We've been talking to a rental firm that puts palletizing cells into feed, fertiliser and cement plants for a season, then loads them up and moves them on. They want a four-axis palletizing robot arm for the end of a packing line, stacking bags, cartons and crates. Plan on about 800 a year. It has to carry 180 kg, gripper included, at 3,150 mm from its turning axis, and the load has to stay level wherever the arm goes. They need half a turn each way from straight ahead, 130°/s on the three big axes and 300°/s at the tool, with an average draw of 3,080 W when palletizing. The control cabinet is somebody else's job.

These things get a hard life: dust, hose-downs, drivers who bump them. So it's IP67, and wear parts have to be changeable on site. Keep the arm to 1,750 kg, because it gets moved by whatever forklift the plant has. Between rentals it may stand six months with the mains off, and it should still know its position when it's plugged in again.

Two faces are fixed. The customers' floor plates take eight M24 bolts on an 800 mm circle, in pairs 15° apart about the diagonals. The grippers they own fit an ISO 9409-1 flange with six M10 on a 160 mm circle. I'd like the arm to cost us no more than €25,000 to build, without the cabinet. We can't get there with a lot of special drives, so think hard about what really needs a motor.

## Design

**What the load does to the shoulder**

180 kg is 1,766 N. I split the reach into a 300 mm offset from the turning axis to the shoulder, a 1,280 mm lower arm, a 1,350 mm upper arm and 260 mm from the wrist pivot to the tool axis. With the lower arm 80° from upright and the upper arm 10° below level, that gives 300 + 1,261 + 1,330 + 260 = 3,150 mm. The two arm angles then differ by 70°, which I make the limit for the whole linkage.

The obvious place for the third drive is the elbow. A shoulder-size motor and reducer weigh about 94 kg, and at 1.28 m that adds 94 × 9.81 × 1.28 = 1,180 N m of holding torque to axis 2. So both drives sit at the shoulder, facing each other on one line in the frame's cheeks. One turns the lower arm. The other turns a 500 mm crank, which tilts the upper arm through a parallel rod. Both sides use the same motor, 210:1 reducer and cover, which also helps the price.

The parallel rod pays for this at the 70° limit. Its lever is down to 500 × sin 20° = 171 mm, so the drive's 11,000 N m peak puts 64 kN in the rod. Its section is about 4,000 mm², so it sees 16 MPa.

When axis 1 brakes at its 9,800 N m peak, most of that passes through the shoulder as a tilting moment. One reducer's bearings are rated for 8,800 N m. The crank therefore also turns on two spherical roller bearings in the lower arm's foot, and both cheeks share the load. Three supports in a row would fight each other, so the reducer cases have 0.3 mm of play in the cheeks. The axis 3 case is screwed down last, where the crank's bearings have put it.

**Keeping the load level without a motor**

A fifth drive at the wrist would cost money and weight at the worst place. Two levelling rods do the job instead: 1,280 mm between pins beside the lower arm, 1,350 mm above the upper arm, joined at the elbow by a three-cornered link with 450 mm arms. The wrist stays parallel to the frame by geometry.

The link's angles matter. With the front arm rising 40°, the upper rod's lever is 450 × sin 20° = 154 mm at both ends of axis 3's travel (−20° to +120°). With the rear arm rising 22°, the lower rod never has less than 197 mm over −42° to +85°. To size the rods I load the wrist bearing to its rated 1,670 N m and add 1,766 N × 0.26 m for the payload, 2,130 N m without the wrist's own weight. That makes 14 kN in the upper rod and 11 kN in the lower. A 44.45 × 4 mm tube buckles at about 117 kN over 1,350 mm.

**Holding the arm up**

I estimate 8,090 N m of holding torque on axis 2 at worst, against 4,400 N m rated. A counterweight giving 4,500 N m at 0.8 m would weigh 570 kg, which the mass limit rules out. A gas cylinder can lose pressure during six months in a yard. I use two nested steel springs in a tube, pulling between the frame and the elbow. Together they give 36 N/mm: 5.0 kN at the shortest length and 15.3 kN at 85°. There the line of pull passes 295 mm from the shoulder, so they return 4,500 N m. The worst remainder over the travel is an estimated 4,100 N m.

The outer spring sees 8FD/πd³ × 1.15 = 670 MPa at full stroke, so both are shot-peened. Once two M12 screws in the breather holes hold the piston, the rod's eye unscrews, and the wiper and guide ring come out from outside without opening the welded can.

At 130°/s the shoulder motors turn at 4,550 rpm and axis 1's, through 224.26:1, at 4,860; they allow 5,000. The tool motor runs at 4,050 of 4,500 through 81:1. The big motors give their rated 24 N m only up to about 2,200 rpm, so top speed is for the seconds of a swing. Each shoulder brake holds 48 × 210 = 10,080 N m, enough for axis 2 with the balancer off.

**Half a turn against a solid stop**

A fixed stop pin in its rubber sleeve, met by a 44 mm lug at 335 mm radius, would take about 9° off each direction. So the pin stands loose on a pivot and the lug tips it up to 15°. That moves it at least 62 mm at the lug, where about 55 is needed. The drive's peak torque puts 29 kN on it, and whether pin, pivot and pocket bear that is still to be worked out. I expect it to bend in a crash at full speed, and then it is replaced.

**Iron, tube and sheet**

At 800 a year, patterns and cores pay back, and welded boxes would each need jigs, long seams and stress relief. Base, frame, both arms, crank, parallel rod, link and wrist housing are sand-cast ductile iron, with 1.5° draft and 3 mm of stock on machined faces. The upper arm has 11 mm walls. At its front side window, 255 kg at the wrist gives 2,060 N m, or about 8 MPa of bending stress in the top and bottom walls, so stiffness governs there. Aluminium would save some 85 kg there in the same shape, but would bend about 2.4 times as far and cost more.

Shafts and pins are turned from 42CrMo4, rod and balancer tubes are sawn S355, and the flat covers are laser-cut sheet. I buy motors, reducers, bearings, seals, lock nuts and connectors.

**Cables**

The axis 1 reducer is hollow. The 30 mm trunk rises through a pipe with a 107.95 mm bore and takes up the half turn each way over 1,070 mm. One branch runs inside both arms to the wrist, with two 12 mm air hoses. The shoulder motors' leads leave through windows in the cheeks. A 6.5 Ah cell keeps the turn counters, which allows an average of 1.5 mA over six months.

**Putting it together, and keeping it going**

The reducer goes onto the frame, then the frame onto the base. The crank goes into the lower arm, both are lowered between the cheeks, and the reducers slide in from the sides. Their covers and motors follow, then upper arm, parallel rod, wrist, the link with the upper levelling rod already on it, the lower levelling rod, balancer and harness. Ten grease nipples serve the levelling rods, balancer, elbow and wrist. Machined pads on the frame take forklift adapters, each with two M20 screws.

**Check against the brief**

- 180 kg: to be tested. The estimated holding torques, 4,100 N m on axis 2 and 3,320 on axis 3, lie under the 4,400 rated, but axis 2's by only 7%, so it is to be redone with weighed parts; heating over a full cycle is open.
- 3,150 mm reach: met, 3,150 to the tool axis.
- Level load: met by geometry; play in the pins is to be measured.
- Half a turn each way: met.
- 130 and 300°/s: to be tested. The motors allow these speeds; acceleration at full load and the reducers' heating are open.
- 3,080 W: to be tested.
- IP67: missed at the balancer, to be tested elsewhere. Drives, bearings, board room and cable box are sealed. The way through axis 1 is open and drains. The balancer, with sintered breather plugs and only a wiper on its rod, isn't watertight: it needs a membrane vent and a rod seal.
- Bumps: not shown; what a forklift's knock does to the castings and motors is to be worked out.
- 1,750 kg: missed. My piece-by-piece estimate is about 1,860 kg, and even an aluminium upper arm would only bring it to about 1,775. So before release at least 110 kg of iron must come out of the base and frame, through deeper cores and thinner walls that are still stiff and strong enough for the drives' peak torques and for a crash that bends the stop pin. The model's base and frame still carry that iron. The extra cores will add to the price, and the lightened arm is to be weighed.
- Forklift handling: open. The pads are there, but the adapters aren't in the model yet, and must be sized for that higher mass.
- Wear parts on site: met for the balancer's guide ring and wiper. Changing the dampers, the levelling rods' bearings, the harness, and the stop pin under the turntable, is to be tried on the first arm.
- Six months unplugged: to be tested. The counters' draw must be measured against the 1.5 mA.
- Floor plate and tool flange: met, with eight holes on 800 mm, 7.5° either side of the diagonals, and six M10 on 160 mm. The base's two guide sleeves reach 9 mm into the floor plate, and are left out where it has no recesses for them.
- 800 a year: the processes suit it; foundry and machining capacity is to be confirmed.
- €25,000: not costed yet; parts and labour are to be priced before release. Passive levelling, shared shoulder drives and iron castings serve it.

The weak spots still open are the springs' untested life at full stroke, to be worked out and then cycled on a rig, the harness's tight flexing at the wrist pivot, to be cycled too, and thick places in the castings. The first castings get sectioned.

design.py (build123d, millimetres) builds the pieces and their assembly, and ends with product, the parts list, where each made piece names the folder of its shop programs. Its other words: bodies: what moves as one, the first standing still; joins: how the copies of a body hold; joints: a tree, each at 0 in the pose drawn; stops: copies that meet at the end of a range; loops: pins that close a linkage; couples: gears, screws, belts and cables; followers: pushed along until they touch; springs: their two ends; order: each copy with the way it comes from, and how far; show: about six seconds of the product at work; stands: false if it is held, hung or bolted down; mounted: what a wall, door or bench holds; pushed: stays until it is moved on; carries: the load of its use; yearly: how many are made in a year; spec: the ratings, loads, sizes and flows of such a product; drives: what moves each axis; tools: tool points with their payload; harnesses: wires and cables with their ends, holds and runs, cut to length; tolerances: datums, sizes and fits that matter, by piece. Part 1 of 4:

FILE: design.py
"""Four-axis palletizing robot: 180 kg payload, 3150 reach.

Each link has its own frame: x forward, z up, y along the pivots. The levelling linkage and the axis 3 drive lie on
the +y side ("near"), the balancer and the axis 2 drive on the -y side ("far").
"""
import math
from collections import namedtuple
from functools import cache

from build123d import *


# ---- Axes and linkage
SHOULDER_X, SHOULDER_Z = 300, 800
LOWER_ARM, UPPER_ARM, CRANK = 1280, 1350, 500
WRIST_X, WRIST_DROP = 260, 247
LINK_ARM, LINK_REAR_RISE, LINK_FRONT_RISE = 450, 22, 40
BALANCER_PIN = (20, 295)  # from axis 2
POSE_2, POSE_3 = -15, -15  # axis 2 from upright, axis 3 from level
RANGE_1, RANGE_2, RANGE_3, RANGE_6 = (-180, 180), (-42, 85), (-20, 120), (-300, 300)
RATIO_1, RATIO_6 = 224.26, 81
RATIO_SHOULDER = 210
LOWER_ROD_Y, UPPER_ROD_Y, BALANCER_Y = 378, 147, -290

# ---- Shop practice
STOCK = 3  # machining stock on castings
DRAFT = math.tan(math.radians(1.5))
LEAD_IN, PAD_CORNER = 0.8, 9.5
PRESS, SLIP, PILOT_SLIP = 0.07, 0.1, 0.03  # on the shaft's diameter
CASE_FLOAT, COVER_FLOAT = 0.3, 0.6  # in the cheeks, so that the shoulder reducers can be set in line before their screws are tightened
BEARING_FIT = 0.03  # m6 on shafts, N7 in housings
SLIDE_FIT, LIGHT_FIT = 0.02, 0.015  # H7 for an outer ring that floats; k6 for a cone that a nut draws along
EYE_FIT, PIVOT_FIT = 0.05, 0.02  # off the bore, where the fit alone holds an eye's bearing or the stop pin's pivot
DOWEL_D, DOWEL_IN, DOWEL_SLIP = 10, 12, 10.03  # dowels and zero pins: depth in each piece, hole in the piece that comes off
SET_SCREW, LOCK_GROOVE = (10, 20), (11, 2.5)  # a set screw, and the width and depth of the groove that it locks a pin by
SEAL_FIT = 0.3  # press allowance of rubber-cased seals and caps, ISO 6194
PITCH = {3: 0.5, 4: 0.7, 5: 0.8, 6: 1, 8: 1.25, 10: 1.5, 12: 1.75, 14: 2, 16: 2, 20: 2.5}
CLEAR = {3: 3.4, 4: 4.5, 5: 5.5, 6: 6.6, 8: 9, 10: 11, 12: 13.5, 14: 15.5, 16: 17.5, 20: 22}
SHEET, PLATE, THICK_PLATE = 1.9, 3.04, 6.35
GASKET, GASKET_STEP, GASKET_LAND, GASKET_WIDTH = 5, 3.6, 6, 8  # the foam is squeezed by 28%

# ---- Base
BASE_FRONT, BASE_HALF, BASE_DECK, FOOT_H = 420, 385, 100, 8
FLOOR_CIRCLE, FLOOR_HOLE, FLOOR_SEAT = 800, 30, 88  # for eight M24
FLOOR_ANGLES = [45 + 90 * k + a for k in range(4) for a in (-7.5, 7.5)]
NECK_D, NECK_TOP, ZERO_CONE_X = 376, 226, -262
HUB_Z, NECK_UNDER = 221, 177
BOX_FRONT, BOX_WALL, BOX_HEEL, BOX_REAR, BOX_TOP = -335, -640, -651, -726, 212
BOX_LID = (-520, 300, 700)  # middle in x, length, width
SOCKET_Z, SOCKET_PLATE = 95, (420, 130)
LID_WINDOW, LID_WINDOW_X, SOCKET_WINDOW = (224, 648, 20), 12, (368, 84, 12)  # length, width, corner
BOTTOM_Z, BOTTOM_TAIL = 14, (-354, 208)  # the bottom plate's seat; the end and width of its tail
TRUNK_Z, FEED_THROUGH = 58, (70, 29)  # the seal in the front wall of the cable box: diameter, length
STOP_Y, STOP_PIVOT_Z, STOP_D, STOP_TOP, STOP_TILT = -335, 55, 50.8, 375, 15
STOP_SLEEVE_D, STOP_SKIRT_D, STOP_SKIRT_Z, STOP_SKIRT_H = 63, 96, 138, 60
STOP_PIVOT_D, STOP_PIVOT_LENGTH = 20, 100
GUIDE_SLEEVE_D, GUIDE_SLEEVE_IN = 42, 16

# ---- Axis 1 reducer and frame
RING_D, RING_Z, TABLE_Z, TABLE_TOP, TABLE_R = 594, 286, 381, 440, 311
RING_CIRCLE, RING_FLANGE = 554, 41
RING_PILOT, HUB_D, HUB_CIRCLE, PIPE_D, PIPE_BORE = 510, 340, 250, 120, 107.95
MOTOR_1 = (-130, -180, 443)
CHEEK_R, CHEEK_IN, CHEEK_OUT, CHEEK_BEVEL = 272, 200, 300, 28
CHIN_X, WING_Y, WING_Z, COVE_R = 442, 398, 410, 28
CHEEK_WINDOW, WINDOW_BEVEL = (280, 520, 130, 80), 5  # x, z, length, height
BAY, BAY_WALL = (111, 520, 138, 116), 12  # room for the boards in the far cheek: x, z, length, height
BAY_WINDOW = (*BAY[2:], 12)

# ---- Shoulder drives, from the middle plane
OUTPUT_Y, OUTPUT_D, OUTPUT_CIRCLE = 185, 290, 244
CASE_Y, CASE_PILOT, CASE_D, CASE_FLANGE, CASE_CIRCLE = 240, 336, 388, 35, 362
OUTPUT_ANGLES = [30 + 120 * group + 12 * k for group in range(3) for k in range(-3, 4)]
COVER_PILOT, COVER_SPIGOT = 394, 15
# ---- Reducer covers
COVER_Y, COVER_D, COVER_CIRCLE, COVER_RIM, COVER_H = 304, 452, 426, 17, 48
PLUG_R, PLUG_ANGLES, PLUG_SEAT = 172, (28, 90, 270), 40
COVER_DISH = 20

Motor = namedtuple("Motor", "side length flange circle screw pilot shaft reach key centre")  # key: width, height, length, depth in the shaft; DIN 6885
BIG_MOTOR = Motor(186, 252, 20, 215, 10, 140, 28, 40, (8, 7, 25, 4), (10, 22))  # centre: size and depth of the thread in the shaft's end; DIN 332-D
WRIST_MOTOR = Motor(112, 205, 11, 130, 8, 80, 14, 32, (5, 5, 16, 3), (5, 12.5))
PINION_WEB = 7  # between the shaft's end and the head of the pinion's screw

# ---- Lower arm: height, rear, front, half width
LOWER_ROWS = [(-10, -60, 186, 143), (70, -52, 213, 144), (150, -45, 225, 145), (300, -40, 228, 145), (500, -40, 221, 143), (700, -42, 203, 139),
              (900, -49, 170, 138), (1050, -57, 132, 143), (1170, -63, 100, 146), (1280, -64, 74, 146)]
LOWER_WALL, FOOT_WALL = 14, 26
FOOT_R, FOOT_NEAR, HUB_Y, OUTPUT_WEB = 192, 104, 190, 30
SCREW_WINDOW, ROD_SLOT_R = 54, 30  # width of the round-ended windows over the crank's screws; corners of the slot that the parallel rod dips into
ELBOW_R, ELBOW_IN, ELBOW_OUT, THROAT_Z, THROAT_WALL = 68, 100, 164, 1140, 18
THROAT_HALF, EAR_ROOT_R = ELBOW_IN + 1, 45  # the gap between the ears, as cast
THROAT_WEB, THROAT_WINDOW = 40, (68, 110, 33)  # the web that ties the ears, and the harness's way through it: length, width, corner
BALANCER_EAR_OUT, ELBOW_SEAT = 178, 70  # the far ear reaches out to the balancer, the near one to the link
JOURNAL_D, JOURNAL_BORE, JOURNAL_Y = 65, 120, 12
JOURNAL_SEAT, JOURNAL_SHANK, JOURNAL_PRESS = 60, 60, 0.1  # in the crank: diameter, length, interference

# ---- Crank: x, y from and to, z from and to
CRANK_R, CRANK_IN = 215, 112
CRANK_ROWS = [(-120, 116, 184, -140, 60), (-200, 100, 184, -136, 30), (-260, 10, 176, -126, 34), (-330, -56, 140, -108, 46), (-410, -76, 94, -84, 56),
              (-500, -77, 77, -60, 60)]
FORK_R, FORK_IN, FORK_OUT, FORK_SHAFT = 65, 40, 80, 50
FORK_SEATS = (48, 52)  # far and near: the bearing's land passes the near ear freely

# ---- Upper arm: x, half width, underside, top
UPPER_ROWS = [(-500, 76, -20, 60), (-420, 78, 8, 106), (-335, 82, 20, 176), (-255, 87, 20, 260), (-180, 91, 20, 316), (-100, 93, 20, 335), (0, 93, 24, 328),
              (100, 91, 42, 314), (200, 84, 64, 298), (300, 76, 77, 281), (420, 72, 76, 258), (600, 71, 50, 224), (800, 70, 19, 186), (1000, 70, -12, 147),
              (1200, 69, -42, 106), (1280, 68, -51, 84), (1350, 66, -53, 53)]
UPPER_WALL = 11
UPPER_WINDOWS = [(82, 222), (528, 162)]
WINDOW_SIZE, WINDOW_SLOPE = (232, 68), -9
YOKE_R, YOKE_IN, YOKE_OUT = 70, 55, 97
ELBOW_CUP_Y, ELBOW_CIRCLIP = 83.5, (103.5, 3)  # back of the bearing's cup; groove and thickness of the circlip behind it, DIN 472
TIP_R, TIP_IN, TIP_OUT = 57, 26, 70
YOKE_GAP_R, TIP_GAP_R = 50, 25  # the gaps between the ears end round

# ---- Link, levelling rods and wrist
LINK_HUB_R, LINK_HUB_IN, LINK_HUB_OUT, LINK_PARTING, LINK_FRONT_OUT = 63, ELBOW_OUT + 4, 345, 218, 234
EYE_R, EYE_W, EYE_BORE, PIN_D, PIN_SHANK = 50, 32, 72, 50, 45
HALF_STACK, NEEDLE_W = 22, 23  # sealed needle bearing between two support washers
EYE_PLAY, EYE_WASHER = 0.5, (62, 78, 2)  # a polymer thrust washer on each side of an eye
SHORT_COLLAR, LONG_COLLAR = 6, 56
SHORT_SHANK, LONG_SHANK = 45, 70
ROD_D, ROD_WALL, ROD_NECK = 44.45, 4, 95
ROD_BEVEL = 3.5  # the groove that the weld fills
WRIST_EAR_R, WRIST_IN, WRIST_OUT = 53, 74, 150
BOWL_R, BOWL_TOP, BOWL_UNDER, MOTOR_6_Z = 105, -116, -158, -110
WRIST_CASE_D, WRIST_CASE_CIRCLE = 180, 162
WRIST_PILOT, WRIST_OUTPUT_D, WRIST_OUTPUT_CIRCLE = 131, 120, 72
FLANGE_D, FLANGE_H, FLANGE_CIRCLE, FLANGE_BORE = 200, 31, 160, 100  # ISO 9409-1-160-6-M10

# ---- Balancer, from its upper eye
TUBE_D, TUBE_TOP, TUBE_END, TUBE_EDGE = 215.9, 55, 725, 3
TUBE_WALL, TUBE_CAP, TUBE_BEVEL = 4.76, 12, 0.5
PISTON_ROD_D, BALANCER_NECK = 69.85, 55
PISTON_ROD_LENGTH, PISTON_H = 813, 40

# ---- Dampers: rubber of 90 Shore A, bonded to a steel plate
DAMPER_PLATE, DAMPER_SCREW_PITCH, DAMPER_H = (70, 48), 36, 30
DAMPER_R, DAMPER_Y, STOP_DAMPER_ARC = 253, 172, 11  # from the shoulder axis and the middle plane; degrees from foot to face
FOLD = 70.5  # the angle between axes 2 and 3 at which a low damper is met
ZERO_R, ZERO_ANGLES = 238, {-1: 73, 1: 100}  # at zero, a pin goes through the cheek into the lower arm or the crank


def polar(r, degrees):
    return r * math.cos(math.radians(degrees)), r * math.sin(math.radians(degrees))


LINK_REAR, LINK_FRONT = polar(LINK_ARM, 180 - LINK_REAR_RISE), polar(LINK_ARM, LINK_FRONT_RISE)
LONG_PIN_Y = LOWER_ROD_Y - HALF_STACK - LONG_COLLAR
HORN_Y, LINK_FRONT_Y = UPPER_ROD_Y - HALF_STACK - SHORT_COLLAR, UPPER_ROD_Y + HALF_STACK + SHORT_COLLAR
BALANCER_EAR_Y = BALANCER_Y + HALF_STACK + SHORT_COLLAR
SIDES = (-1, 1)  # far, near
UP, DOWN = (Align.CENTER, Align.CENTER, Align.MIN), (Align.CENTER, Align.CENTER, Align.MAX)
CUT = Mode.SUBTRACT
FLIP = Rot(180, 0, 0)
SHOULDER = Pos(SHOULDER_X, 0, SHOULDER_Z)


# ============================================================ Places and features


def facing(side, y, x=0, z=0):
    """A place whose z axis looks along +y or -y, with its y axis up."""
    return Plane((x, y, z), x_dir=(-side, 0, 0), z_dir=(0, side, 0)).location


def looking(at, way):
    return Plane(at, z_dir=way).location


def around(place, circle, count, start=0):
    """Places on a bolt circle; count is a number or a list of angles."""
    angles = [start + 360 * k / count for k in range(count)] if isinstance(count, int) else count
    return [place * Pos(*polar(circle / 2, a)) for a in angles]


def grid(place, xs, ys):
    return [place * Pos(x, y) for x in xs for y in ys]


def corners(*points):
    """The corner circles of an anticlockwise polygon (u, v, radius); a hollow corner gets a negative radius."""
    circles = []
    for before, (u, v, r), after in zip(points[-1:] + points, points, points[1:] + points):
        a, b = Vector(before[0] - u, before[1] - v).normalized(), Vector(after[0] - u, after[1] - v).normalized()
        centre = Vector(u, v) + (a + b).normalized() * (r / math.sin(math.radians(a.get_angle(b)) / 2))
        circles.append((centre.X, centre.Y, math.copysign(r, b.cross(a).Z)))
    return circles


def oblong(u0, u1, v0, v1, r):
    return corners((u0, v0, r), (u1, v0, r), (u1, v1, r), (u0, v1, r))


def outline(circles, inset=0):
    """The line that a belt takes anticlockwise round circles (u, v, radius)."""
    normals = [math.degrees(math.atan2(b[1] - a[1], b[0] - a[0]) - math.acos((a[2] - b[2]) / math.dist(a[:2], b[:2])))
               for a, b in zip(circles, circles[1:] + circles)]

    def point(k, angle):
        u, v, r = circles[k % len(circles)]
        return Vector(u, v) + Vector(*polar(r - inset, angle))

    edges = []
    for k, leaves in enumerate(normals):
        comes = normals[k - 1]
        turn = (leaves - comes) % 360 if circles[k][2] > 0 else -((comes - leaves) % 360)
        edges.append(Edge.make_three_point_arc(point(k, comes), point(k, comes + turn / 2), point(k, leaves)))
        edges.append(Edge.make_line(point(k, leaves), point(k + 1, leaves)))
    return Wire(edges)


def slab(circles, levels, along="y", edge=0):
    """An outline drawn through levels (place, inset), so with draft and bevels; edge rounds the last level."""
    planes = [{"x": Plane.YZ.offset(w), "y": Plane.XZ.offset(-w), "z": Plane.XY.offset(w)}[along] for w, _ in levels]
    solid = Solid.make_loft([plane * outline(circles, inset) for plane, (_, inset) in zip(planes, levels)], ruled=True)
    rim = [e for e in solid.edges() if abs(planes[-1].to_local_coords(e.center()).Z) < 1e-3]
    return solid.fillet(edge, rim) if edge else solid


def drafted(circles, start, end, along="y", edge=0):
    return slab(circles, [(start, 0), (end, abs(end - start) * DRAFT)], along, edge)


def prism(circles, start, end, along="y"):
    return slab(circles, [(start, 0), (end, 0)], along)


def boss(place, d, depth, proud=0, edge=0):
    """A drafted round boss, d across at its face, that reaches depth back from a place."""
    solid = Solid.make_cone(d / 2 + (depth + proud) * DRAFT, d / 2, depth + proud, Plane.XY.offset(-depth))
    return place * (solid.fillet(edge, [solid.edges().sort_by(Axis.Z)[-1]]) if edge else solid)


def rod(place, d, start, end):
    return place * Solid.make_cylinder(d / 2, end - start, Plane.XY.offset(start))


def section(*points):
    """Half the section (diameter, z) of a round piece."""
    return Face(Wire.make_polygon([(d / 2, 0, z) for d, z in points]))


# A machined feature. Its places look out of the metal. kind: face (round) or pad (rectangular) for the stock above a place; bore, seat (a fit,
# with a lead-in), groove (also a face behind a bore); spigot (d stands, the stock round it goes out to inner); hole, ream, tap;
# fit (a seat that is bored a little wider); recess (a step round a window: length, width, corner). inner: the diameter that is open before the cut.
Feature = namedtuple("Feature", "kind name places d depth inner pitch", defaults=(STOCK + 1, 0, None))


def tap_depth(feature):
    """The drill goes three pitches deeper than the thread."""
    return feature.depth + 3 * (feature.pitch or PITCH[feature.d])


def cutter(feature):
    kind, _, _, d, depth, inner, pitch = feature
    if kind == "pad":
        return prism(oblong(-d[0] / 2, d[0] / 2, -d[1] / 2, d[1] / 2, PAD_CORNER), 0, depth, "z")
    if kind == "recess":
        return prism(opening(d), -depth, 0, "z")
    if kind == "face":
        points = [(0, 0), (d, 0), (d, depth), (0, depth)]
    elif kind == "seat":
        points = [(0, -depth), (d, -depth), (d, -LEAD_IN), (d + 2 * LEAD_IN, 0), (0, 0)]
    elif kind == "spigot":
        points = [(d, 0), (inner, 0), (inner, depth), (d - 2 * LEAD_IN, depth), (d, depth - LEAD_IN)]
    elif kind == "tap":
        core = round(d - (pitch or PITCH[d]), 1)
        points = [(0, -tap_depth(feature)), (core, -tap_depth(feature)), (core, -depth), (d, -depth), (d, 2), (0, 2)]
    else:
        points = [(0, -depth), (d, -depth), (d, 0), (0, 0)]
    return Solid.revolve(section(*points), 360, Axis.Z)


def machine(features):
    """Cuts faces, seats and holes into the part that is being built."""
    for kinds in (("face", "pad", "spigot", "groove"), ("seat", "bore", "recess"), ("fit", "hole", "ream", "tap")):
        if cutters := [place * cutter(f) for f in features if f.kind in kinds for place in f.places]:
            add(cutters, mode=CUT)


def gland(name, places, pilot, cord, inner):
    """The step that holds an O-ring round a spigot, squeezed by a fifth."""
    return Feature("bore", f"{name} O-ring step", places, pilot + 2.7 * cord, 0.8 * cord, inner)


def opening(window):
    length, width, corner = window
    return oblong(-length / 2, length / 2, -width / 2, width / 2, corner)


def widened(window, by):
    length, width, corner = window
    return length + 2 * by, width + 2 * by, corner + by


def gasket_step(name, place, window):
    return Feature("recess", f"{name} gasket step", [place], widened(window, GASKET_LAND + 1), GASKET_STEP)


def grease_ways(places, wall):
    return [Feature("tap", "grease nipples", places, 6, 9), Feature("hole", "grease ways", places, 3, wall + 3)]


def motor_seat(place, motor, depth, cord, inner=0, bored_from=None):
    return [Feature("seat", "motor pilot", [bored_from or place], motor.pilot, depth, inner),
            gland("motor", [place], motor.pilot, cord, motor.pilot),
            Feature("tap", "motor screws", around(place, motor.circle, 4, 45), motor.screw, 1.75 * motor.screw)]


def stop_face(y, angle, way):
    """A place on the dampers' circle round the shoulder that looks anticlockwise (1) or clockwise (-1)."""
    (x, z), (u, w) = polar(DAMPER_R, angle), polar(1, angle + 90 * way)
    return Plane((x, y, z), x_dir=(x, 0, z), z_dir=(u, 0, w)).location


DAMPER_HOLES = grid(Pos(), (-DAMPER_SCREW_PITCH / 2, DAMPER_SCREW_PITCH / 2), (0,))
LUG_IN, LUG_OUT = DAMPER_R - DAMPER_PLATE[0] / 2, DAMPER_R + DAMPER_PLATE[0] / 2


def damper_taps(seats):
    return Feature("tap", "damper screws", [seat * p for seat in seats for p in DAMPER_HOLES], 8, 16)


def zero_hole(side, y):
    return facing(side, side * y, *polar(ZERO_R, ZERO_ANGLES[side]))


# A set screw's hole, and how deep the floor of the pin's groove lies under its mouth
Lock = namedtuple("Lock", "place depth")


def pin_lock(seat, behind, angle, r, d=PIN_SHANK):
    """A lock behind the face of a seat, in a boss of radius r."""
    return Lock(seat * Pos(0, 0, -behind) * Rot(0, 0, angle) * looking((r, 0, 0), (1, 0, 0)), r - d / 2 + LOCK_GROOVE[1])


def lock_taps(*locks):
    return [Feature("tap", "set screw", [lock.place], SET_SCREW[0], lock.depth + 3) for lock in locks]


def sector(r0, r1, a0, a1, r=6):
    """The outline of a lug between two radii and two angles."""
    return corners((*polar(r0, a0), r), (*polar(r1, a0), r), (*polar(r1, (a0 + a1) / 2), 10 * r), (*polar(r1, a1), r), (*polar(r0, a1), r))


# A cast bar across a link, with a finger along the harness that it is tied to. heading: the harness's direction; side: the harness lies
# to the left (1) or right (-1); tie: from the bar to the tie
Bridge = namedtuple("Bridge", "x y z heading side tie")
BRIDGE_D, FINGER_D = 18, 12


def along_bridge(bridge):
    return Pos(bridge.x, bridge.y, bridge.z) * Rot(0, -bridge.heading, 0)


def tie_bar(bridge, half):
    finger = along_bridge(bridge) * Rot(0, math.copysign(90, bridge.tie), 0)
    return rod(facing(1, 0, bridge.x, bridge.z), BRIDGE_D, -half, half) + rod(finger, FINGER_D, 0, abs(bridge.tie) + 12)


# ============================================================ Base

FLOOR_BOLTS = around(Pos(0, 0, FLOOR_SEAT), FLOOR_CIRCLE, FLOOR_ANGLES)
HUB_SCREWS = around(Pos(0, 0, NECK_UNDER) * FLIP, HUB_CIRCLE, 18)
LID = Pos(BOX_LID[0], 0, BOX_TOP)
LID_HOLES = grid(Pos(), (-138, 138), range(-338, 339, 169)) + grid(Pos(), (0,), (-338, 338))
LID_MOUTH = LID * Pos(LID_WINDOW_X, 0)
SOCKETS = Plane((BOX_WALL, 0, SOCKET_Z), x_dir=(0, -1, 0), z_dir=(-1, 0, 0)).location
SOCKET_PLATE_HOLES = grid(Pos(), (-198, 0, 198), (-54, 54))
BOTTOM = Pos(0, 0, BOTTOM_Z) * FLIP
BOTTOM_HOLES = grid(Pos(), (BOTTOM_TAIL[0] + 11,), (-92, 92)) + around(Pos(), 364, 4, 45)
TRUNK_D, BRANCH_D = 30, 26  # the harness from the base, and its branch into the arm
CLIP_BAND = 2.8
BASE_CLIP = Pos(-446, 0, TRUNK_Z - TRUNK_D / 2 - CLIP_BAND) * Rot(0, 0, 90)
BOX_OUTLET = looking((BOX_FRONT + 5, 0, TRUNK_Z), (1, 0, 0))
EARTH = Pos(-560, 150, 40)
STOP_PIVOT = facing(-1, -BASE_HALF, 0, STOP_PIVOT_Z)
GUIDE_SLEEVES = [bolt * Pos(0, 0, -FLOOR_SEAT) * FLIP for bolt in FLOOR_BOLTS[1::4]]  # they locate the base on its foundation plate
HUB_DOWEL = Pos(95, 0)
CALIBRATION_SEAT = Pos(290, 0, 137)
DECK_BOSSES = around(Pos(0, 0, 135), 548, 3, -20)
# For eye bolts that lift the base alone; the whole robot is lifted by the forklift pads on the frame
LIFTING_EYES = [facing(s, s * BASE_HALF, BOX_FRONT - 36, 170) for s in SIDES] + [facing(1, BASE_HALF - 1, 0, STOP_PIVOT_Z)]
BOX_SIDE_HOLES = [facing(s, s * (BASE_HALF - (z - FOOT_H) * DRAFT), x, z) for s in SIDES for x, z in ((-516, 144), (-598, 82))]
BASE_PLAN = corners((BASE_FRONT + 4, 0, 900), (385, 225, 90), (280, 352, 110), (120, BASE_HALF, 300), (BOX_REAR - 20, BASE_HALF, 30),
                    (BOX_REAR - 20, -BASE_HALF, 30), (120, -BASE_HALF, 300), (280, -352, 110), (385, -225, 90))


def clip_screw(d):
    """From a clip's bundle to its screw."""
    return d / 2 + 9


@cache
def base_skin():
    box_side = corners((BOX_HEEL + 5, -6, 4), (BOX_FRONT + 8, -6, 4), (BOX_FRONT, 176, 12), (BOX_FRONT - 28, BOX_TOP - 2, 14), (BOX_REAR - 4, BOX_TOP - 2, 10))
    with BuildPart() as skin:
        add(drafted(BASE_PLAN, FOOT_H, BOX_TOP - 2.5, "z", 12))
        add(prism(box_side, -BASE_HALF - 5, BASE_HALF + 5), mode=Mode.INTERSECT)
        add(drafted(BASE_PLAN, FOOT_H, BASE_DECK, "z", 10).split(Plane.YZ.offset(BOX_FRONT - 30), Keep.TOP))
        with BuildSketch(Plane.XZ) as deck:
            Polygon((0, 90), (368, 90), (368, BASE_DECK - 1), (238, 138), (228, 170), (196, 180), (NECK_D / 2, NECK_TOP + STOCK), (0, NECK_TOP + STOCK), align=None)
            fillet(deck.vertices().filter_by_position(Axis.Y, 130, 190), 12)
        revolve(axis=Axis.Z)
        add(slab(oblong(215, 338, -36, 36, 12), [(95, 0), (139, 3)], "z", 4))  # calibration rib
        add(slab(oblong(300, 385, -50, 50, 12), [(95, 0), (118, 2)], "z", 4))
        with Locations((ZERO_CONE_X, 0, 120)):  # zero mark of axis 1
            Cone(38, 12, 156, align=UP)
        add([boss(place, 28, 20, edge=3) for place in DECK_BOSSES] + [boss(eye, 42, 12, edge=2) for eye in LIFTING_EYES[:2]])
        add([Rot(0, 0, a) * slab(oblong(358, 520, -100, 100, 40), [(125, -40), (FLOOR_SEAT + 2, 0)], "z") for a in (-45, 45)], mode=CUT)  # round the front bolts
        add([place * Pos(0, 0, STOCK) * Solid.make_cone(29, 32, 130) for place in FLOOR_BOLTS[2:6]], mode=CUT)
        for turn in range(45, 360, 90):
            add(Rot(0, 0, turn) * drafted(oblong(360, 428, -88, 88, 32), FOOT_H + 1, -STOCK, "z"))
        add(drafted(oblong(-BOX_LID[1] / 2 - 2, BOX_LID[1] / 2 + 2, -BOX_LID[2] / 2 - 2, BOX_LID[2] / 2 + 2, 12), -6, STOCK, "z").moved(LID))
    return skin.part


@cache
def base_cores():
    """The ribbed room under the deck with the cable channel and the connector box; the recess behind the box"""
    with BuildPart() as room:
        add(slab(BASE_PLAN, [(-40, 24), (74, 27)], "z").split(Plane.YZ.offset(BOX_FRONT + 5), Keep.TOP))
        revolve(section((0, 60), (700, 60), (700, 78), (440, 116), (400, 148), (330, 160), (322, NECK_UNDER - STOCK), (PIPE_D - 16, NECK_UNDER - STOCK),
                        (PIPE_D - 16, NECK_TOP + 50), (0, NECK_TOP + 50)), Axis.Z)
        revolve(section((344, BOTTOM_Z), (384, BOTTOM_Z), (388, 165), (340, 165)), Axis.Z, mode=CUT)  # ring rib
        for turn in (0, 45, 135, 225, 315):
            add(Rot(0, 0, turn) * Solid.make_box(300, 18, 160, Plane((185, -9, BOTTOM_Z + 3))), mode=CUT)
        for turn in range(45, 360, 90):
            add(Rot(0, 0, turn) * prism(oblong(356, 460, -92, 92, 34), -45, 24, "z"), mode=CUT)
        for place in FLOOR_BOLTS:
            add(rod(place, 64, -70, 20), mode=CUT)
        add(prism(oblong(-70, 70, -BASE_HALF, STOP_Y + 62, 14), FOOT_H, 130, "z"), mode=CUT)  # stop pin housing
        add(prism(oblong(-80, 80, -40, 96, 20), BOX_FRONT + 5, -120, "x"))
        add(rod(BOX_OUTLET, FEED_THROUGH[0], -FEED_THROUGH[1] - 2, 2))
        add(prism(oblong(BOTTOM_TAIL[0] - 3, BOX_FRONT + 30, -BOTTOM_TAIL[1] / 2 - 4, BOTTOM_TAIL[1] / 2 + 4, 12), -40, BOTTOM_Z, "z"))
        add(prism(oblong(BOX_WALL + 16, BOX_FRONT - 24, -362, 362, 20), FOOT_H + 14, 178, "z"))
        add(LID_MOUTH * prism(opening(LID_WINDOW), -42, 50, "z"))
        add(SOCKETS * prism(opening(SOCKET_WINDOW), -30, 20, "z"))
        add(prism(oblong(-362, 362, -40, 188, 14), BOX_REAR - 50, BOX_WALL - STOCK, "x"))
        add([boss(BASE_CLIP * Pos(14, 0), 46, 30), boss(EARTH, 26, 22, STOCK)] + [rod(eye, 44, -46, 0) for eye in LIFTING_EYES], mode=CUT)
        for place in FLOOR_BOLTS:
            add(rod(place, FLOOR_HOLE, -FLOOR_SEAT - 40, 40))
        flare = math.tan(math.radians(STOP_TILT))
        waist = STOP_D / 2 / math.cos(math.radians(STOP_TILT))
        with BuildSketch(Plane.XZ.offset(-STOP_Y)):  # the stop pin tilts until it lies on a wall of this pocket
            with Locations((0, STOP_PIVOT_Z)):
                Polygon((-waist - 40 * flare, -95), (waist + 40 * flare, -95), (waist + 40 * flare, 40), (waist + 110 * flare, 110),
                        (-waist - 110 * flare, 110), (-waist - 40 * flare, 40), align=None)
        extrude(amount=STOP_D / 2 + 0.9, both=True)
    return room.part.solids()


BASE_FEATURES = [
    Feature("face", "feet", around(FLIP, 788, 4, 45), 184),
    Feature("face", "hub screw seat", [Pos(0, 0, NECK_UNDER) * FLIP], 284, inner=PIPE_D - 16),
    Feature("seat", "cable way", [Pos(0, 0, NECK_UNDER) * FLIP], PIPE_BORE, HUB_Z - NECK_UNDER + 1, PIPE_D - 18),
    Feature("seat", "guide sleeves", GUIDE_SLEEVES, GUIDE_SLEEVE_D, GUIDE_SLEEVE_IN, FLOOR_HOLE - 2),
    Feature("face", "neck", [Pos(0, 0, NECK_TOP)], NECK_D + 8, inner=PIPE_D - 16),
    Feature("seat", "hub pilot", [Pos(0, 0, NECK_TOP)], HUB_D, NECK_TOP - HUB_Z, PIPE_D - 16),
    Feature("hole", "hub screws", around(Pos(0, 0, HUB_Z), HUB_CIRCLE, 18), CLEAR[16], HUB_Z - NECK_UNDER + 4),
    Feature("face", "floor bolt seats", FLOOR_BOLTS, 46, inner=FLOOR_HOLE),
    Feature("face", "earth and calibration seats", [EARTH, CALIBRATION_SEAT], 32),
    Feature("ream", "hub dowel and calibration pin", [Pos(0, 0, HUB_Z) * HUB_DOWEL, CALIBRATION_SEAT], DOWEL_D, DOWEL_IN),
    Feature("pad", "lid face", [LID], (BOX_LID[1] + 8, BOX_LID[2] + 8), inner=(190, 620)),
    gasket_step("lid", LID_MOUTH, LID_WINDOW),
    Feature("tap", "lid screws", [LID * p for p in LID_HOLES], 6, 12),
    Feature("pad", "connector plate face", [SOCKETS], (SOCKET_PLATE[0] + 8, SOCKET_PLATE[1] + 8), inner=(340, 60)),
    gasket_step("connector plate", SOCKETS, SOCKET_WINDOW),
    Feature("tap", "connector plate screws", [SOCKETS * p for p in SOCKET_PLATE_HOLES], 6, 11),
]
BASE_JIG = [
    Feature("tap", "bottom plate screws", [BOTTOM * p for p in BOTTOM_HOLES], 6, 12),
    Feature("tap", "clip and earth screws", [BASE_CLIP * Pos(clip_screw(TRUNK_D), 0), EARTH], 6, 12),
    Feature("ream", "stop pin pivot", [STOP_PIVOT], STOP_PIVOT_D - PIVOT_FIT, STOP_PIVOT_LENGTH + 4),
    Feature("tap", "lifting eyes", LIFTING_EYES, 16, 28),
    Feature("tap", "deck bosses", DECK_BOSSES, 8, 14),
    Feature("tap", "cable guard screws", BOX_SIDE_HOLES, 6, 10),
]


def make_base():
    with BuildPart() as base:
        add(base_skin())
        add(base_cores(), mode=CUT)
        machine(BASE_FEATURES + BASE_JIG)
    return base.part


# ============================================================ Frame

TABLE = Pos(0, 0, TABLE_Z) * FLIP
COVERS = [SHOULDER * facing(s, s * COVER_Y) for s in SIDES]
CASE_SEATS = [SHOULDER * facing(s, s * CASE_Y) for s in SIDES]
ROD_EAR = SHOULDER * facing(1, LONG_PIN_Y, *LINK_REAR)
BALANCER_EAR = SHOULDER * facing(-1, BALANCER_EAR_Y, *BALANCER_PIN)
BAY_OUT, BAY_FLOOR = facing(-1, -CHEEK_OUT - 1, *BAY[:2]), facing(-1, 7 - CHEEK_IN - BAY_WALL, *BAY[:2])
BAY_PLATE = (BAY[2] + 30, BAY[3] + 28)
BAY_HOLES = grid(Pos(), (-BAY[2] / 2 - 7, BAY[2] / 2 + 7), (-BAY[3] / 2 - 6, BAY[3] / 2 + 6))
SIGNAL_GLAND, RESOLVER_GLAND, BRAKE_GLAND, SMALL_GLAND_THREAD, GLAND_THREAD = (-36, -38), (22, -38), (22, 24), 12, 25
BATTERY_SEAT, BATTERY_D, BATTERY_LENGTH = BAY_FLOOR * Pos(-42, 26, 8), BRANCH_D, 50
RING_DOWEL, COVER_DOWEL = Pos(RING_CIRCLE / 2, 0), Pos(0, COVER_CIRCLE / 2)
FRAME_LOCKS = [pin_lock(ROD_EAR, LONG_SHANK / 2, 0, 72), pin_lock(BALANCER_EAR, SHORT_SHANK / 2, 90, 49)]
FRAME_CLIPS = [Pos(105, 50, 508) * Rot(0, 0, 90), Pos(268, -30, 468) * Rot(0, 0, 65)]
TABLE_PLUG = Pos(-205, 60, TABLE_TOP + 2)
WINGS = [facing(s, s * WING_Y, 0, WING_Z) for s in SIDES]
ADAPTER_PAD = facing(1, COVER_Y, 38, 612)
OVERRUN = STOP_DAMPER_ARC + 2  # degrees from a damper's foot to the frame's lug at the end of a range
ARM_LUG, CRANK_LUGS = (68, 110), (90, 216)  # where the dampers stand on the lower arm and the crank
FRAME_LUGS = {-1: (ARM_LUG[0] - RANGE_2[1] - OVERRUN, ARM_LUG[1] - RANGE_2[0] + OVERRUN),
              1: (CRANK_LUGS[0] - RANGE_3[1] - OVERRUN, CRANK_LUGS[1] - RANGE_3[0] + OVERRUN)}
# Pockets in the cheeks' inner faces, and one from below in each chin
CHEEK_POCKETS = [(1, corners((-122, 895, 14), (44, 645, 14), (14, 850, 150), (115, 1022, 14), (-55, 1014, 14), (-70, 925, 30))),
                 (1, corners((36, 462, 16), (190, 462, 16), (186, 590, 16), (100, 652, 16), (36, 652, 16))),
                 (-1, corners((20, 604, 16), (185, 604, 10), (100, 700, 100), (80, 770, 10), (48, 770, 10)))]
CHIN_POCKET = corners((212, 350, 8), (412, 350, 8), (412, 420, 30), (520, 700, 9), (445, 626, 100), (366, 580, 14), (366, 456, 30), (212, 456, 12))


def cheek(side):
    """A cheek about the shoulder axis, bevelled toward its outer face."""
    low = TABLE_Z + 3 - SHOULDER_Z
    front = [(CHIN_X - SHOULDER_X - 30, low + 42, 42), (0, 0, CHEEK_R)]
    near = [(*LINK_REAR, 74), (-391, -195, -100), (-251, low + 42, 42)]
    far = [(-250, -200, 62), (-270, low + 42, 42)]
    levels = [(CHEEK_IN, 0), (CHEEK_OUT - CHEEK_BEVEL, 2), (CHEEK_OUT - 2, CHEEK_BEVEL)]
    solid = slab(front + (near if side > 0 else far), [(side * y, inset) for y, inset in levels])
    return solid.fillet(8, [e for e in solid.edges() if e.bounding_box().size.Y < 0.1])


def cheek_window(by=0):
    x, z, length, height = CHEEK_WINDOW
    return [(x + u, z + v, r) for u, v, r in opening(widened((length, height, height / 2 - 1), by))]


def cove(side):
    """The blend from the table into a cheek."""
    y = sorted((side * (CHEEK_IN - COVE_R), side * (CHEEK_IN + 10)))
    block = prism(corners((200, 400, 5), (420, 400, 5), (436, TABLE_TOP + COVE_R, 2), (200, TABLE_TOP + COVE_R, 2)), *y)
    return block - rod(looking((190, side * (CHEEK_IN - COVE_R), TABLE_TOP + COVE_R), (1, 0, 0)), 2 * COVE_R + 1, 0, 260)


@cache
def frame_skin():
    table = corners((-TABLE_R - 22, 0, 300), (-232, -284, 60), (CHIN_X - 20, -262, 30), (CHIN_X + 8, 0, 1500), (CHIN_X - 20, 262, 30), (-215, 290, 170))
    with BuildPart() as skin:
        add([SHOULDER * cheek(s) for s in SIDES])
        add(SHOULDER * drafted(oblong(-200, 200, 235, 330, 5), -CHEEK_OUT - 5, BALANCER_EAR_Y + 14), mode=CUT)  # way of the balancer's eye
        add(SHOULDER * drafted([(-50, 225, 22), (90, 215, 22), (*BALANCER_PIN, 50)], -CHEEK_IN - 3, BALANCER_EAR_Y + 12, edge=8))
        add([boss(BALANCER_EAR, 76, 20, STOCK), boss(ROD_EAR, 84, 20, STOCK)])
        add(drafted(table, TABLE_Z + 4, TABLE_TOP, "z", 12))
        add(Solid.make_cone(TABLE_R, TABLE_R - 2, 50, Plane.XY.offset(TABLE_Z + 3)))
        add(boss(TABLE, RING_D + 4, 10, STOCK))
        add([cove(s) for s in SIDES])
        add(prism(corners((320, 470, 5), (320, TABLE_TOP + 1, 5), (380, 416, 80), (480, 414, 5), (480, 470, 5)), COVE_R - 2 - CHEEK_IN, CHEEK_IN + 2 - COVE_R), mode=CUT)
        add(drafted(cheek_window(10), CHEEK_OUT - 8, CHEEK_OUT + 3, edge=2))  # rim of the near window
        add(ADAPTER_PAD * drafted(opening((54, 54, 10)), -36, 0, "z", 3))
        for s, cover in zip(SIDES, COVERS):
            with BuildSketch(Plane.XZ.offset(-s * 240)):  # wing for the forklift adapters
                with Locations((0, WING_Z + 1)):
                    RectangleRounded(450, 52, 10)
            with BuildSketch(Plane.XZ.offset(-s * (WING_Y + STOCK))):
                with Locations((0, WING_Z)):
                    RectangleRounded(290, 42, 8)
            loft()
            add(boss(cover, COVER_D + 4, 10, STOCK))
            ahead, behind = FRAME_LUGS[s]
            for a0, a1 in ((ahead - 17, ahead), (behind, behind + 14)):
                add(SHOULDER * prism(sector(LUG_IN + 2, LUG_OUT + 3, a0, a1, 3), s * 150, s * (CHEEK_IN + 10)))
        add(slab(corners((392, 410, 6), (424, 410, 6), (492, 612, 6), (456, 628, 6)), [(-CHEEK_IN - 4, -3), (-164, 0)], edge=5))  # buttress under the front lug
        add(drafted(oblong(-95, 95, -95, 95, 18), -30, STOCK, "z").moved(Pos(MOTOR_1)))
        for place in (BAY_OUT, BAY_FLOOR * Pos(0, 0, STOCK - BAY_WALL) * FLIP):
            add(place * drafted(oblong(-BAY_PLATE[0] / 2, BAY_PLATE[0] / 2, -BAY_PLATE[1] / 2, BAY_PLATE[1] / 2, 10), -12, STOCK, "z"))
        add([boss(place, 22, 36, edge=4) for place in around(COVERS[1] * Pos(0, 0, 12), COVER_D + 38, (236, 304))])
        add([boss(clip * Pos(14, 0), 44, clip.position.Z - TABLE_TOP + 6) for clip in FRAME_CLIPS] + [boss(TABLE_PLUG, 40, 10, STOCK)])
    return skin.part


@cache
def frame_cores():
    with BuildPart() as room:
        for s in SIDES:
            add(SHOULDER * rod(facing(s, 0), CASE_PILOT - 2 * STOCK, CHEEK_IN - 10, CASE_Y + 10))
            add(SHOULDER * rod(facing(s, 0), COVER_PILOT - 2 * STOCK, CASE_Y + STOCK, COVER_Y + 40))
            mouth = CHEEK_OUT + (4 if s > 0 else -1)
            add(slab(cheek_window(), [(s * y, inset) for y, inset in ((CHEEK_IN - 5, 0), (mouth - WINDOW_BEVEL, 0), (mouth, -WINDOW_BEVEL), (COVER_Y + 40, -WINDOW_BEVEL))]))
            ahead, behind = FRAME_LUGS[s]
            groove = Face(Wire.make_polygon([(r, s * y, 0) for r, y in ((208, CHEEK_IN - 5), (248, CHEEK_IN - 5), (244, 246), (214, 246))]))
            add(SHOULDER * Rot(0, -ahead - 4, 0) * Solid.revolve(groove, min(behind, 215) - ahead - 8, Axis((0, 0, 0), (0, -1, 0))))
            add(SHOULDER * Rot(0, -16, 0) * prism(oblong(s * 262 - 23, s * 262 + 23, -30, 30, 12), 236, 300, "x"))  # calibration pocket
            add(prism(CHIN_POCKET, s * 226, s * 264))
        add([slab(pocket, [(s * (CHEEK_IN - 5), 0), (s * (CHEEK_OUT - CHEEK_BEVEL), 3)]) for s, pocket in CHEEK_POCKETS])
        add(rod(ROD_EAR, 30, -110, 30))  # the pin is pressed out through this hole
        add((BAY_FLOOR * prism(opening(BAY_WINDOW), 0, 135, "z")).cut(BATTERY_SEAT * drafted(oblong(-14, 34, -12, 12, 6), -9, 0, "z")))
        add(rod(TABLE, RING_PILOT - 20, -24, 20))  # gear room
        add([rod(TABLE, PIPE_D + 6, -80, 0), rod(Pos(MOTOR_1), BIG_MOTOR.pilot - 2 * STOCK, -16, 10), rod(Pos(MOTOR_1), 56, -70, 0)])
    return room.part.solids()


FRAME_FEATURES = [
    Feature("face", "reducer face", [TABLE], RING_D + 10, inner=RING_PILOT - 24),
    Feature("seat", "reducer pilot", [TABLE], RING_PILOT, 8, RING_PILOT - 24),
    gland("reducer", [TABLE], RING_PILOT, 3, RING_PILOT),
    Feature("tap", "turntable screws", around(TABLE, RING_CIRCLE, 24, 7.5), 12, 30),
    Feature("ream", "dowels", [TABLE * RING_DOWEL] + [cover * COVER_DOWEL for cover in COVERS], DOWEL_D, DOWEL_IN),
    Feature("seat", "pipe seal", [Pos(0, 0, TABLE_TOP)], 150, 14, PIPE_D + 4),
    Feature("pad", "motor face", [Pos(MOTOR_1)], (196, 196)),
    *motor_seat(Pos(MOTOR_1), BIG_MOTOR, 8, 3, BIG_MOTOR.pilot - 8),
    Feature("face", "filler seat", [TABLE_PLUG], 44),
    Feature("tap", "oil filler", [TABLE_PLUG], 20, 42, pitch=1.5),
    Feature("pad", "forklift pads", WINGS, (300, 56)),
    Feature("face", "cover faces", COVERS, COVER_D + 8, inner=COVER_PILOT - 8),
    Feature("seat", "cover pilots", COVERS, COVER_PILOT, COVER_Y - CASE_Y - STOCK, COVER_PILOT - 8),
    Feature("face", "case faces", CASE_SEATS, COVER_PILOT - 2, inner=CASE_PILOT - 8),
    gland("cover", COVERS, COVER_PILOT, 3, COVER_PILOT),
    Feature("seat", "case pilots", CASE_SEATS, CASE_PILOT, CASE_Y - CHEEK_IN + 1, CASE_PILOT - 8),
    Feature("tap", "case screws", [p for seat in CASE_SEATS for p in around(seat, CASE_CIRCLE, 24)], 12, 28),
    Feature("tap", "cover screws", [p for cover in COVERS for p in around(cover, COVER_CIRCLE, 16, 11.25)], 8, 20),
    Feature("face", "pin bosses", [ROD_EAR, BALANCER_EAR], 88),
    Feature("seat", "rod pin seat", [ROD_EAR], PIN_SHANK, LONG_SHANK + 3),
    Feature("seat", "balancer pin seat", [BALANCER_EAR], PIN_SHANK, SHORT_SHANK + 3),
    Feature("ream", "zero holes", [SHOULDER * zero_hole(s, CHEEK_OUT) for s in SIDES], DOWEL_D, 56),
    Feature("pad", "board cover face", [BAY_OUT], (BAY_PLATE[0] + 4, BAY_PLATE[1] + 4), inner=(120, 100)),
    gasket_step("board cover", BAY_OUT, BAY_WINDOW),
]
FRAME_JIG = [Feature("tap", "clip screws", [clip * Pos(clip_screw(d), 0) for clip, d in zip(FRAME_CLIPS, (TRUNK_D, BRANCH_D))], 6, 12),
             Feature("tap", "forklift screws", [wing * Pos(x, 0) for wing in WINGS for x in (-96, 96)], 20, 32),
             Feature("tap", "adapter brace screw", [ADAPTER_PAD], 16, 18),
             Feature("tap", "board cover and battery screws", [BAY_OUT * p for p in BAY_HOLES] + [BATTERY_SEAT * Pos(clip_screw(BATTERY_D), 0)], 6, 12),
             Feature("tap", "small gland", [BAY_FLOOR * Pos(SIGNAL_GLAND)], SMALL_GLAND_THREAD, BAY_WALL + 5, pitch=1.5),
             Feature("tap", "glands", [BAY_FLOOR * Pos(g) for g in (RESOLVER_GLAND, BRAKE_GLAND)], GLAND_THREAD, BAY_WALL + 5, pitch=1.5),
             *lock_taps(*FRAME_LOCKS)]


def make_frame():
    with BuildPart() as frame:
        add(frame_skin())
        add(frame_cores(), mode=CUT)
        machine(FRAME_FEATURES + FRAME_JIG)
    return frame.part


COVER_PLUGS = around(Pos(0, 0, PLUG_SEAT), 2 * PLUG_R, PLUG_ANGLES)
COVER_SCREWS = around(Pos(0, 0, COVER_RIM), COVER_CIRCLE, 16, 11.25)

@cache
def cover_casting():
    with BuildPart() as cover:
        with BuildSketch(Plane.XZ) as wall:
            Polygon((66, COVER_H + STOCK), (130, COVER_H + STOCK), (134, 42), (206, 35), (COVER_D / 2 - 1, 24), (COVER_D / 2, -STOCK), (COVER_PILOT / 2 + 4, -STOCK),
                    (COVER_PILOT / 2 + 3, -COVER_SPIGOT - STOCK), (CASE_PILOT / 2 - STOCK, -COVER_SPIGOT - STOCK), (CASE_PILOT / 2 - STOCK, -1), (186, 1), (186, 18),
                    (136, COVER_DISH), (68, COVER_DISH), align=None)
            fillet([v for v in wall.vertices() if v.X > 132 and v.Y > 15], 7)
        revolve(axis=Axis.Z)
        add([boss(plug, 38, 12, 2) for plug in COVER_PLUGS])
        add(Rot(0, 0, 150) * Pos(160, 0, PLUG_SEAT) * drafted(opening((30, 30, 4)), -10, 3, "z", 1.5))
    return cover.part


# The cover centres on the reducer's case, and that seat and the motor's are ground in one holding. Its outer spigot only carries the O-ring.
COVER_FEATURES = [
    Feature("face", "spigot end", [Pos(0, 0, -COVER_SPIGOT) * FLIP], COVER_PILOT + 12, inner=CASE_PILOT - 10),
    Feature("spigot", "spigot and joint face", [FLIP], COVER_PILOT - COVER_FLOAT, COVER_SPIGOT, COVER_D + 4),
    Feature("seat", "case pilot", [Pos(0, 0, -COVER_SPIGOT) * FLIP], CASE_PILOT, COVER_SPIGOT + 1, CASE_PILOT - 8),
    Feature("hole", "dowel", [COVER_DOWEL * FLIP], CLEAR[DOWEL_D], DOWEL_IN + 1),
    Feature("face", "motor face", [Pos(0, 0, COVER_H)], 266, inner=128),
    *motor_seat(Pos(0, 0, COVER_H), BIG_MOTOR, COVER_H - COVER_DISH + 1, 3, 128, bored_from=Pos(0, 0, COVER_DISH) * FLIP),
    Feature("face", "screw seats", COVER_SCREWS, 30, 22),
    Feature("hole", "cover screws", COVER_SCREWS, CLEAR[8], COVER_RIM + 1),
    Feature("face", "plug seats", COVER_PLUGS, 42, 3),
    Feature("tap", "oil plugs", COVER_PLUGS, 20, 28, pitch=1.5),
]


def make_reducer_cover():
    with BuildPart() as cover:
        add(cover_casting())
        machine(COVER_FEATURES)
    return cover.part


# ============================================================ Lower arm

ARM_HUB = facing(-1, -HUB_Y)
ELBOW_EARS = [facing(-1, -BALANCER_EAR_OUT, 0, LOWER_ARM), facing(1, ELBOW_OUT, 0, LOWER_ARM)]
ARM_STOPS = [stop_face(-DAMPER_Y, ARM_LUG[0], -1), stop_face(-DAMPER_Y, ARM_LUG[1], 1)]  # against the frame
TAIL_ANVIL, CRANK_ANVIL = Pos(-240, 0, 20) * FLIP * Rot(0, 0, 90), Pos(-465, 61, 64)  # where the upper arm's tail and the crank meet the low dampers
ARM_DAMPERS = [anvil * Pos(0, 0, DAMPER_H) * FLIP for anvil in (Pos(0, 0, LOWER_ARM) * Rot(0, -FOLD, 0) * TAIL_ANVIL, Rot(0, FOLD, 0) * CRANK_ANVIL)]
ELBOW_SET_SCREWS = [looking((-ELBOW_R, s * 124, LOWER_ARM), (-1, 0, 0)) for s in SIDES]
THROAT_SLOPE = Pos(50, 0, THROAT_Z) * Rot(0, 42, 0)  # the upper arm's yoke folds onto it
# The foot's drum runs tangent into the box at the far edge of the mouth: outline, and its levels
MOUTH_COVE, MOUTH_COVE_LEVELS = [(0, 0, FOOT_R - 2), (176, 110, 38)], [(-40, 0), (-115, 2), (-143, 32)]
LOWER_BRIDGES = [Bridge(72, -40, 210, 90, -1, 20), Bridge(-14, 0, 1075, 95, -1, -20)]


def lower_section(z, rear, front, half, wall=0):
    """A box with bevelled corners, ridged along the parting."""
    bevel = min(40, (front - rear) / 7)
    near = [(front - 4, half - 52, 34), (front - bevel, half, 24), (rear + bevel, half, 24), (rear + 4, half - 48, 34)]
    points = [(front, 0, 200), *near, (rear, 0, 200), *[(x, -y, r) for x, y, r in reversed(near)]]
    return Plane.XY.offset(z) * outline(corners(*points), wall)


def fork_pads(x, z, half, d):
    """The raised, machined pads on the inner faces of a fork."""
    return [boss(facing(-s, s * half, x, z), d, 8, STOCK) for s in SIDES]


def scoop(wall=0):
    """The hollow under the elbow that the upper arm folds into."""
    return Solid.make_cylinder(130 + wall, 420, Plane((325, 0, 930), z_dir=(-0.47, 0, 1)))


def crank_relief(wall=0):
    """The dish in the arm's near side that the crank's disc turns in."""
    dish = section((0, FOOT_NEAR - wall), (500 + wall, FOOT_NEAR - wall), (640 + wall, 160 - wall), (640 + wall, 200), (0, 200))
    return facing(1, 0) * Solid.revolve(dish, 360, Axis.Z)


@cache
def lower_arm_skin():
    with BuildPart() as skin:
        add(Solid.make_loft([lower_section(*row) for row in LOWER_ROWS]))
        foot = section((0, -150), (2 * FOOT_R - 8, -150), (2 * FOOT_R, 0), (2 * FOOT_R - 8, 150), (2 * FOOT_R - 10, HUB_Y + STOCK), (0, HUB_Y + STOCK))
        add(facing(-1, 0) * Rot(0, 0, 200) * Solid.revolve(foot, 360, Axis.Z))
        add(slab(MOUTH_COVE, MOUTH_COVE_LEVELS))
        add([crank_relief(), scoop()], mode=CUT)
        add(prism(sector(170, LUG_OUT + 2, *ARM_LUG, 3), -HUB_Y + 1, -150))
        add([boss(ear, 2 * ELBOW_R - 2, abs(ear.position.Y) - ELBOW_IN + 4, STOCK, 4) for ear in ELBOW_EARS])
        add([seat * slab(opening((*DAMPER_PLATE, 6)), [(-52, -5), (0, -2)], "z") for seat in ARM_DAMPERS])
    return skin.part


@cache
def lower_arm_cores():
    web = OUTPUT_Y - OUTPUT_WEB
    with BuildPart() as room:
        add(Solid.make_loft([lower_section(*row, LOWER_WALL) for row in LOWER_ROWS]))
        for throat, wall in ((Plane.XY.offset(THROAT_Z), THROAT_WEB), (Plane(THROAT_SLOPE), THROAT_WALL)):
            split(bisect_by=throat.offset(-wall), keep=Keep.BOTTOM)
        add([crank_relief(FOOT_WALL), scoop(LOWER_WALL)], mode=CUT)
        add(rod(facing(-1, 0) * Rot(0, 0, 200), 2 * (FOOT_R - FOOT_WALL), FOOT_WALL - FOOT_NEAR, web - STOCK))
        inside = facing(1, -web)
        add([inside * Rot(0, 0, middle + 60) * drafted(oblong(20, FOOT_R - 20, -7, 7, 4), 0, 18, "z", 3) for middle in OUTPUT_ANGLES[3::7]], mode=CUT)  # ribs
        add(boss(inside * Pos(0, 0, 24), 70, 24, edge=5), mode=CUT)
        add(rod(facing(1, 0), JOURNAL_BORE + 38, JOURNAL_Y - 10, FOOT_NEAR), mode=CUT)  # boss for the crank's bearings
        add(rod(facing(1, 0), JOURNAL_BORE - 8, -10, FOOT_NEAR + 40))
        with BuildSketch(Plane.XZ.offset(-FOOT_NEAR - 40)):  # windows that the crank's screws are reached through
            for first, last in zip(OUTPUT_ANGLES[::7], OUTPUT_ANGLES[6::7]):
                SlotArc(Edge.make_circle(OUTPUT_CIRCLE / 2, start_angle=first, end_angle=last), SCREW_WINDOW)
        extrude(amount=FOOT_WALL + 50)
        mouth = [(-62, -260, 56), (0, -260, 56), (-26, -30, 94), (6, 80, 38), (-26, -30, 94)]
        add(prism(mouth, 90, 290, "x"))
        add(prism(corners((100, -60, 5), (-110, -110, 5), (-200, -130, 5), (-200, -280, 5), (100, -280, 5)), -112, 0))
        add(prism(oblong(-THROAT_HALF, THROAT_HALF, THROAT_Z, LOWER_ARM + 130, EAR_ROOT_R), -120, 160, "x").cut(*fork_pads(0, LOWER_ARM, ELBOW_IN, 84)))
        add(THROAT_SLOPE * prism(oblong(-THROAT_HALF, THROAT_HALF, 0, 70, 8), -40, 150, "x"))
        add(prism(corners((-210, -44, 5), (-86, -44, ROD_SLOT_R), (-86, 44, ROD_SLOT_R), (-210, 44, 5)), -190, 190, "z"))  # the parallel rod dips in here
        add(prism(opening(THROAT_WINDOW), THROAT_Z - THROAT_WEB - 10, THROAT_Z + 10, "z"))
        add(rod(facing(1, 0, 0, LOWER_ARM), ELBOW_SEAT - 10, -BALANCER_EAR_OUT - 35, ELBOW_OUT + 35))
        add([tie_bar(bridge, 150) for bridge in LOWER_BRIDGES], mode=CUT)
    return room.part.solids()


LOWER_ARM_FEATURES = [
    Feature("face", "hub face", [ARM_HUB], 2 * FOOT_R),
    Feature("seat", "output pilot", [ARM_HUB], OUTPUT_D, HUB_Y - OUTPUT_Y),
    Feature("hole", "output screws", around(facing(-1, -OUTPUT_Y), OUTPUT_CIRCLE, OUTPUT_ANGLES), CLEAR[12], OUTPUT_WEB + 5),
    Feature("seat", "crank bearings", [facing(1, FOOT_NEAR)], JOURNAL_BORE + SLIDE_FIT, FOOT_NEAR - JOURNAL_Y, JOURNAL_BORE - 8),
    Feature("face", "elbow ears", ELBOW_EARS, 2 * ELBOW_R + 4, inner=ELBOW_SEAT - 12),
    *[Feature("seat", "elbow shafts", [ear], ELBOW_SEAT, abs(ear.position.Y) - ELBOW_IN + STOCK + 1, ELBOW_SEAT - 12) for ear in ELBOW_EARS],
    Feature("ream", "zero hole", [zero_hole(-1, HUB_Y)], DOWEL_D, DOWEL_IN),
    Feature("face", "output screw seats", around(facing(1, OUTPUT_WEB - OUTPUT_Y), OUTPUT_CIRCLE, OUTPUT_ANGLES), 20),
    Feature("groove", "inner faces of the ears", [facing(s, s * ELBOW_IN, 0, LOWER_ARM) for s in SIDES], 88, inner=ELBOW_SEAT),
]
LOWER_ARM_JIG = [damper_taps(ARM_DAMPERS + ARM_STOPS), Feature("tap", "shaft set screws", ELBOW_SET_SCREWS, SET_SCREW[0], ELBOW_R - ELBOW_SEAT / 2 + 5)]


def make_lower_arm():
    with BuildPart() as arm:
        add(lower_arm_skin())
        add(lower_arm_cores(), mode=CUT)
        machine(LOWER_ARM_FEATURES + LOWER_ARM_JIG)
    return arm.part


# ============================================================ Crank and parallel rod

FORK_EARS = [facing(s, s * FORK_OUT, -CRANK) for s in SIDES]
FORK_FEATURES = [Feature("face", "fork ears", FORK_EARS, 2 * FORK_R),
                 *[Feature("seat", "rod shaft", [ear], d, FORK_OUT - FORK_IN + STOCK + 1) for ear, d in zip(FORK_EARS, FORK_SEATS)],
                 Feature("groove", "inner faces of the fork", [ear * Pos(0, 0, FORK_IN - FORK_OUT) for ear in FORK_EARS], 72, inner=FORK_SEATS[0] + 3)]
FORK_LOCK = pin_lock(FORK_EARS[1], (FORK_OUT - FORK_IN) / 2, 0, FORK_R - 1.5, FORK_SEATS[1])
CRANK_STOPS = [stop_face(DAMPER_Y, CRANK_LUGS[0], -1), stop_face(DAMPER_Y, CRANK_LUGS[1], 1)]


def fork_gap(*floor):
    """The room that the parallel rod swings in, between the ears of the crank or of the upper arm's tail; floor runs upward, from the shaft."""
    room = prism(corners((-120, floor[0][1], 5), *floor, (-120, floor[-1][1], 5)), -FORK_IN - 3, FORK_IN + 3)
    return Pos(-CRANK, 0, 0) * room.cut(*fork_pads(0, 0, FORK_IN, 68))


def crank_beam(rows, wall=0):
    return Solid.make_loft([Plane.YZ.offset(x) * outline(oblong(y0, y1, z0, z1, 22), wall) for x, y0, y1, z0, z1 in rows])


@cache
def crank_skin():
    with BuildPart() as skin:
        add(boss(facing(1, HUB_Y), 2 * CRANK_R - 4, HUB_Y - CRANK_IN, STOCK, 6))
        add(crank_beam(CRANK_ROWS))
        add(CRANK_ANVIL * prism(opening((DAMPER_PLATE[0] + 2, 34, 3)), -44, 0, "z"))
        add([boss(ear, 2 * FORK_R - 4, 50, STOCK, 5) for ear in FORK_EARS])
        add([prism(sector(195, LUG_OUT + 2, a0, a1, 3), 150, HUB_Y - 1) for a0, a1 in ((CRANK_LUGS[0], CRANK_LUGS[0] + 17), (CRANK_LUGS[1] - 17, CRANK_LUGS[1]))])
    return skin.part


@cache
def crank_cores():
    web = OUTPUT_Y - OUTPUT_WEB - STOCK
    with BuildPart() as room:
        add(facing(1, 0) * Solid.revolve(section((112, CRANK_IN - 10), (364, CRANK_IN - 10), (350, web), (120, web)), 360, Axis.Z))
        add(fork_gap((84, -150, 5), (80, -36, 20), (330, 46, 5), (330, 190, 5)))
        add(CRANK_STOPS[1] * prism(oblong(-36.5, 43, -29, 29, 4), 0, 60, "z"))  # room for the damper
        add(slab(corners((-232, 152, 12), (-392, 72, 12), (-392, -42, 12), (-335, -30, 30), (-232, 92, 12)), [(-190, -3), (-42, 2)], "z"))
        add(slab(corners((-222, 160, 12), (-400, 66, 5), (-400, 55, 5), (-262, 55, 30), (-222, 100, 12)), [(-190, -2), (12, 2)], "z"))
    return room.part.solids()


CRANK_FEATURES = [
    Feature("face", "hub face", [facing(1, HUB_Y)], 2 * CRANK_R),
    Feature("seat", "output pilot", [facing(1, HUB_Y)], OUTPUT_D, HUB_Y - OUTPUT_Y),
    Feature("hole", "output screws", around(facing(1, OUTPUT_Y), OUTPUT_CIRCLE, OUTPUT_ANGLES), CLEAR[12], OUTPUT_WEB + 5),
    Feature("face", "output screw seats", around(facing(-1, OUTPUT_Y - OUTPUT_WEB), OUTPUT_CIRCLE, OUTPUT_ANGLES), 20),
    Feature("face", "journal shoulder", [facing(-1, CRANK_IN + 2)], 84),
    Feature("seat", "journal seat", [facing(-1, CRANK_IN + 2)], JOURNAL_SEAT, JOURNAL_SHANK + 3),
    Feature("ream", "zero hole", [zero_hole(1, HUB_Y)], DOWEL_D, DOWEL_IN),
    *FORK_FEATURES,
]
CRANK_JIG = [damper_taps(CRANK_STOPS), *lock_taps(FORK_LOCK)]


def make_crank():
    with BuildPart() as crank:
        add(crank_skin())
        add(crank_cores(), mode=CUT)
        machine(CRANK_FEATURES + CRANK_JIG)
    return crank.part


PARALLEL_HALF, PARALLEL_DEPTH, PARALLEL_BORE, PARALLEL_BEARING_W = 36, 102, 90, 28
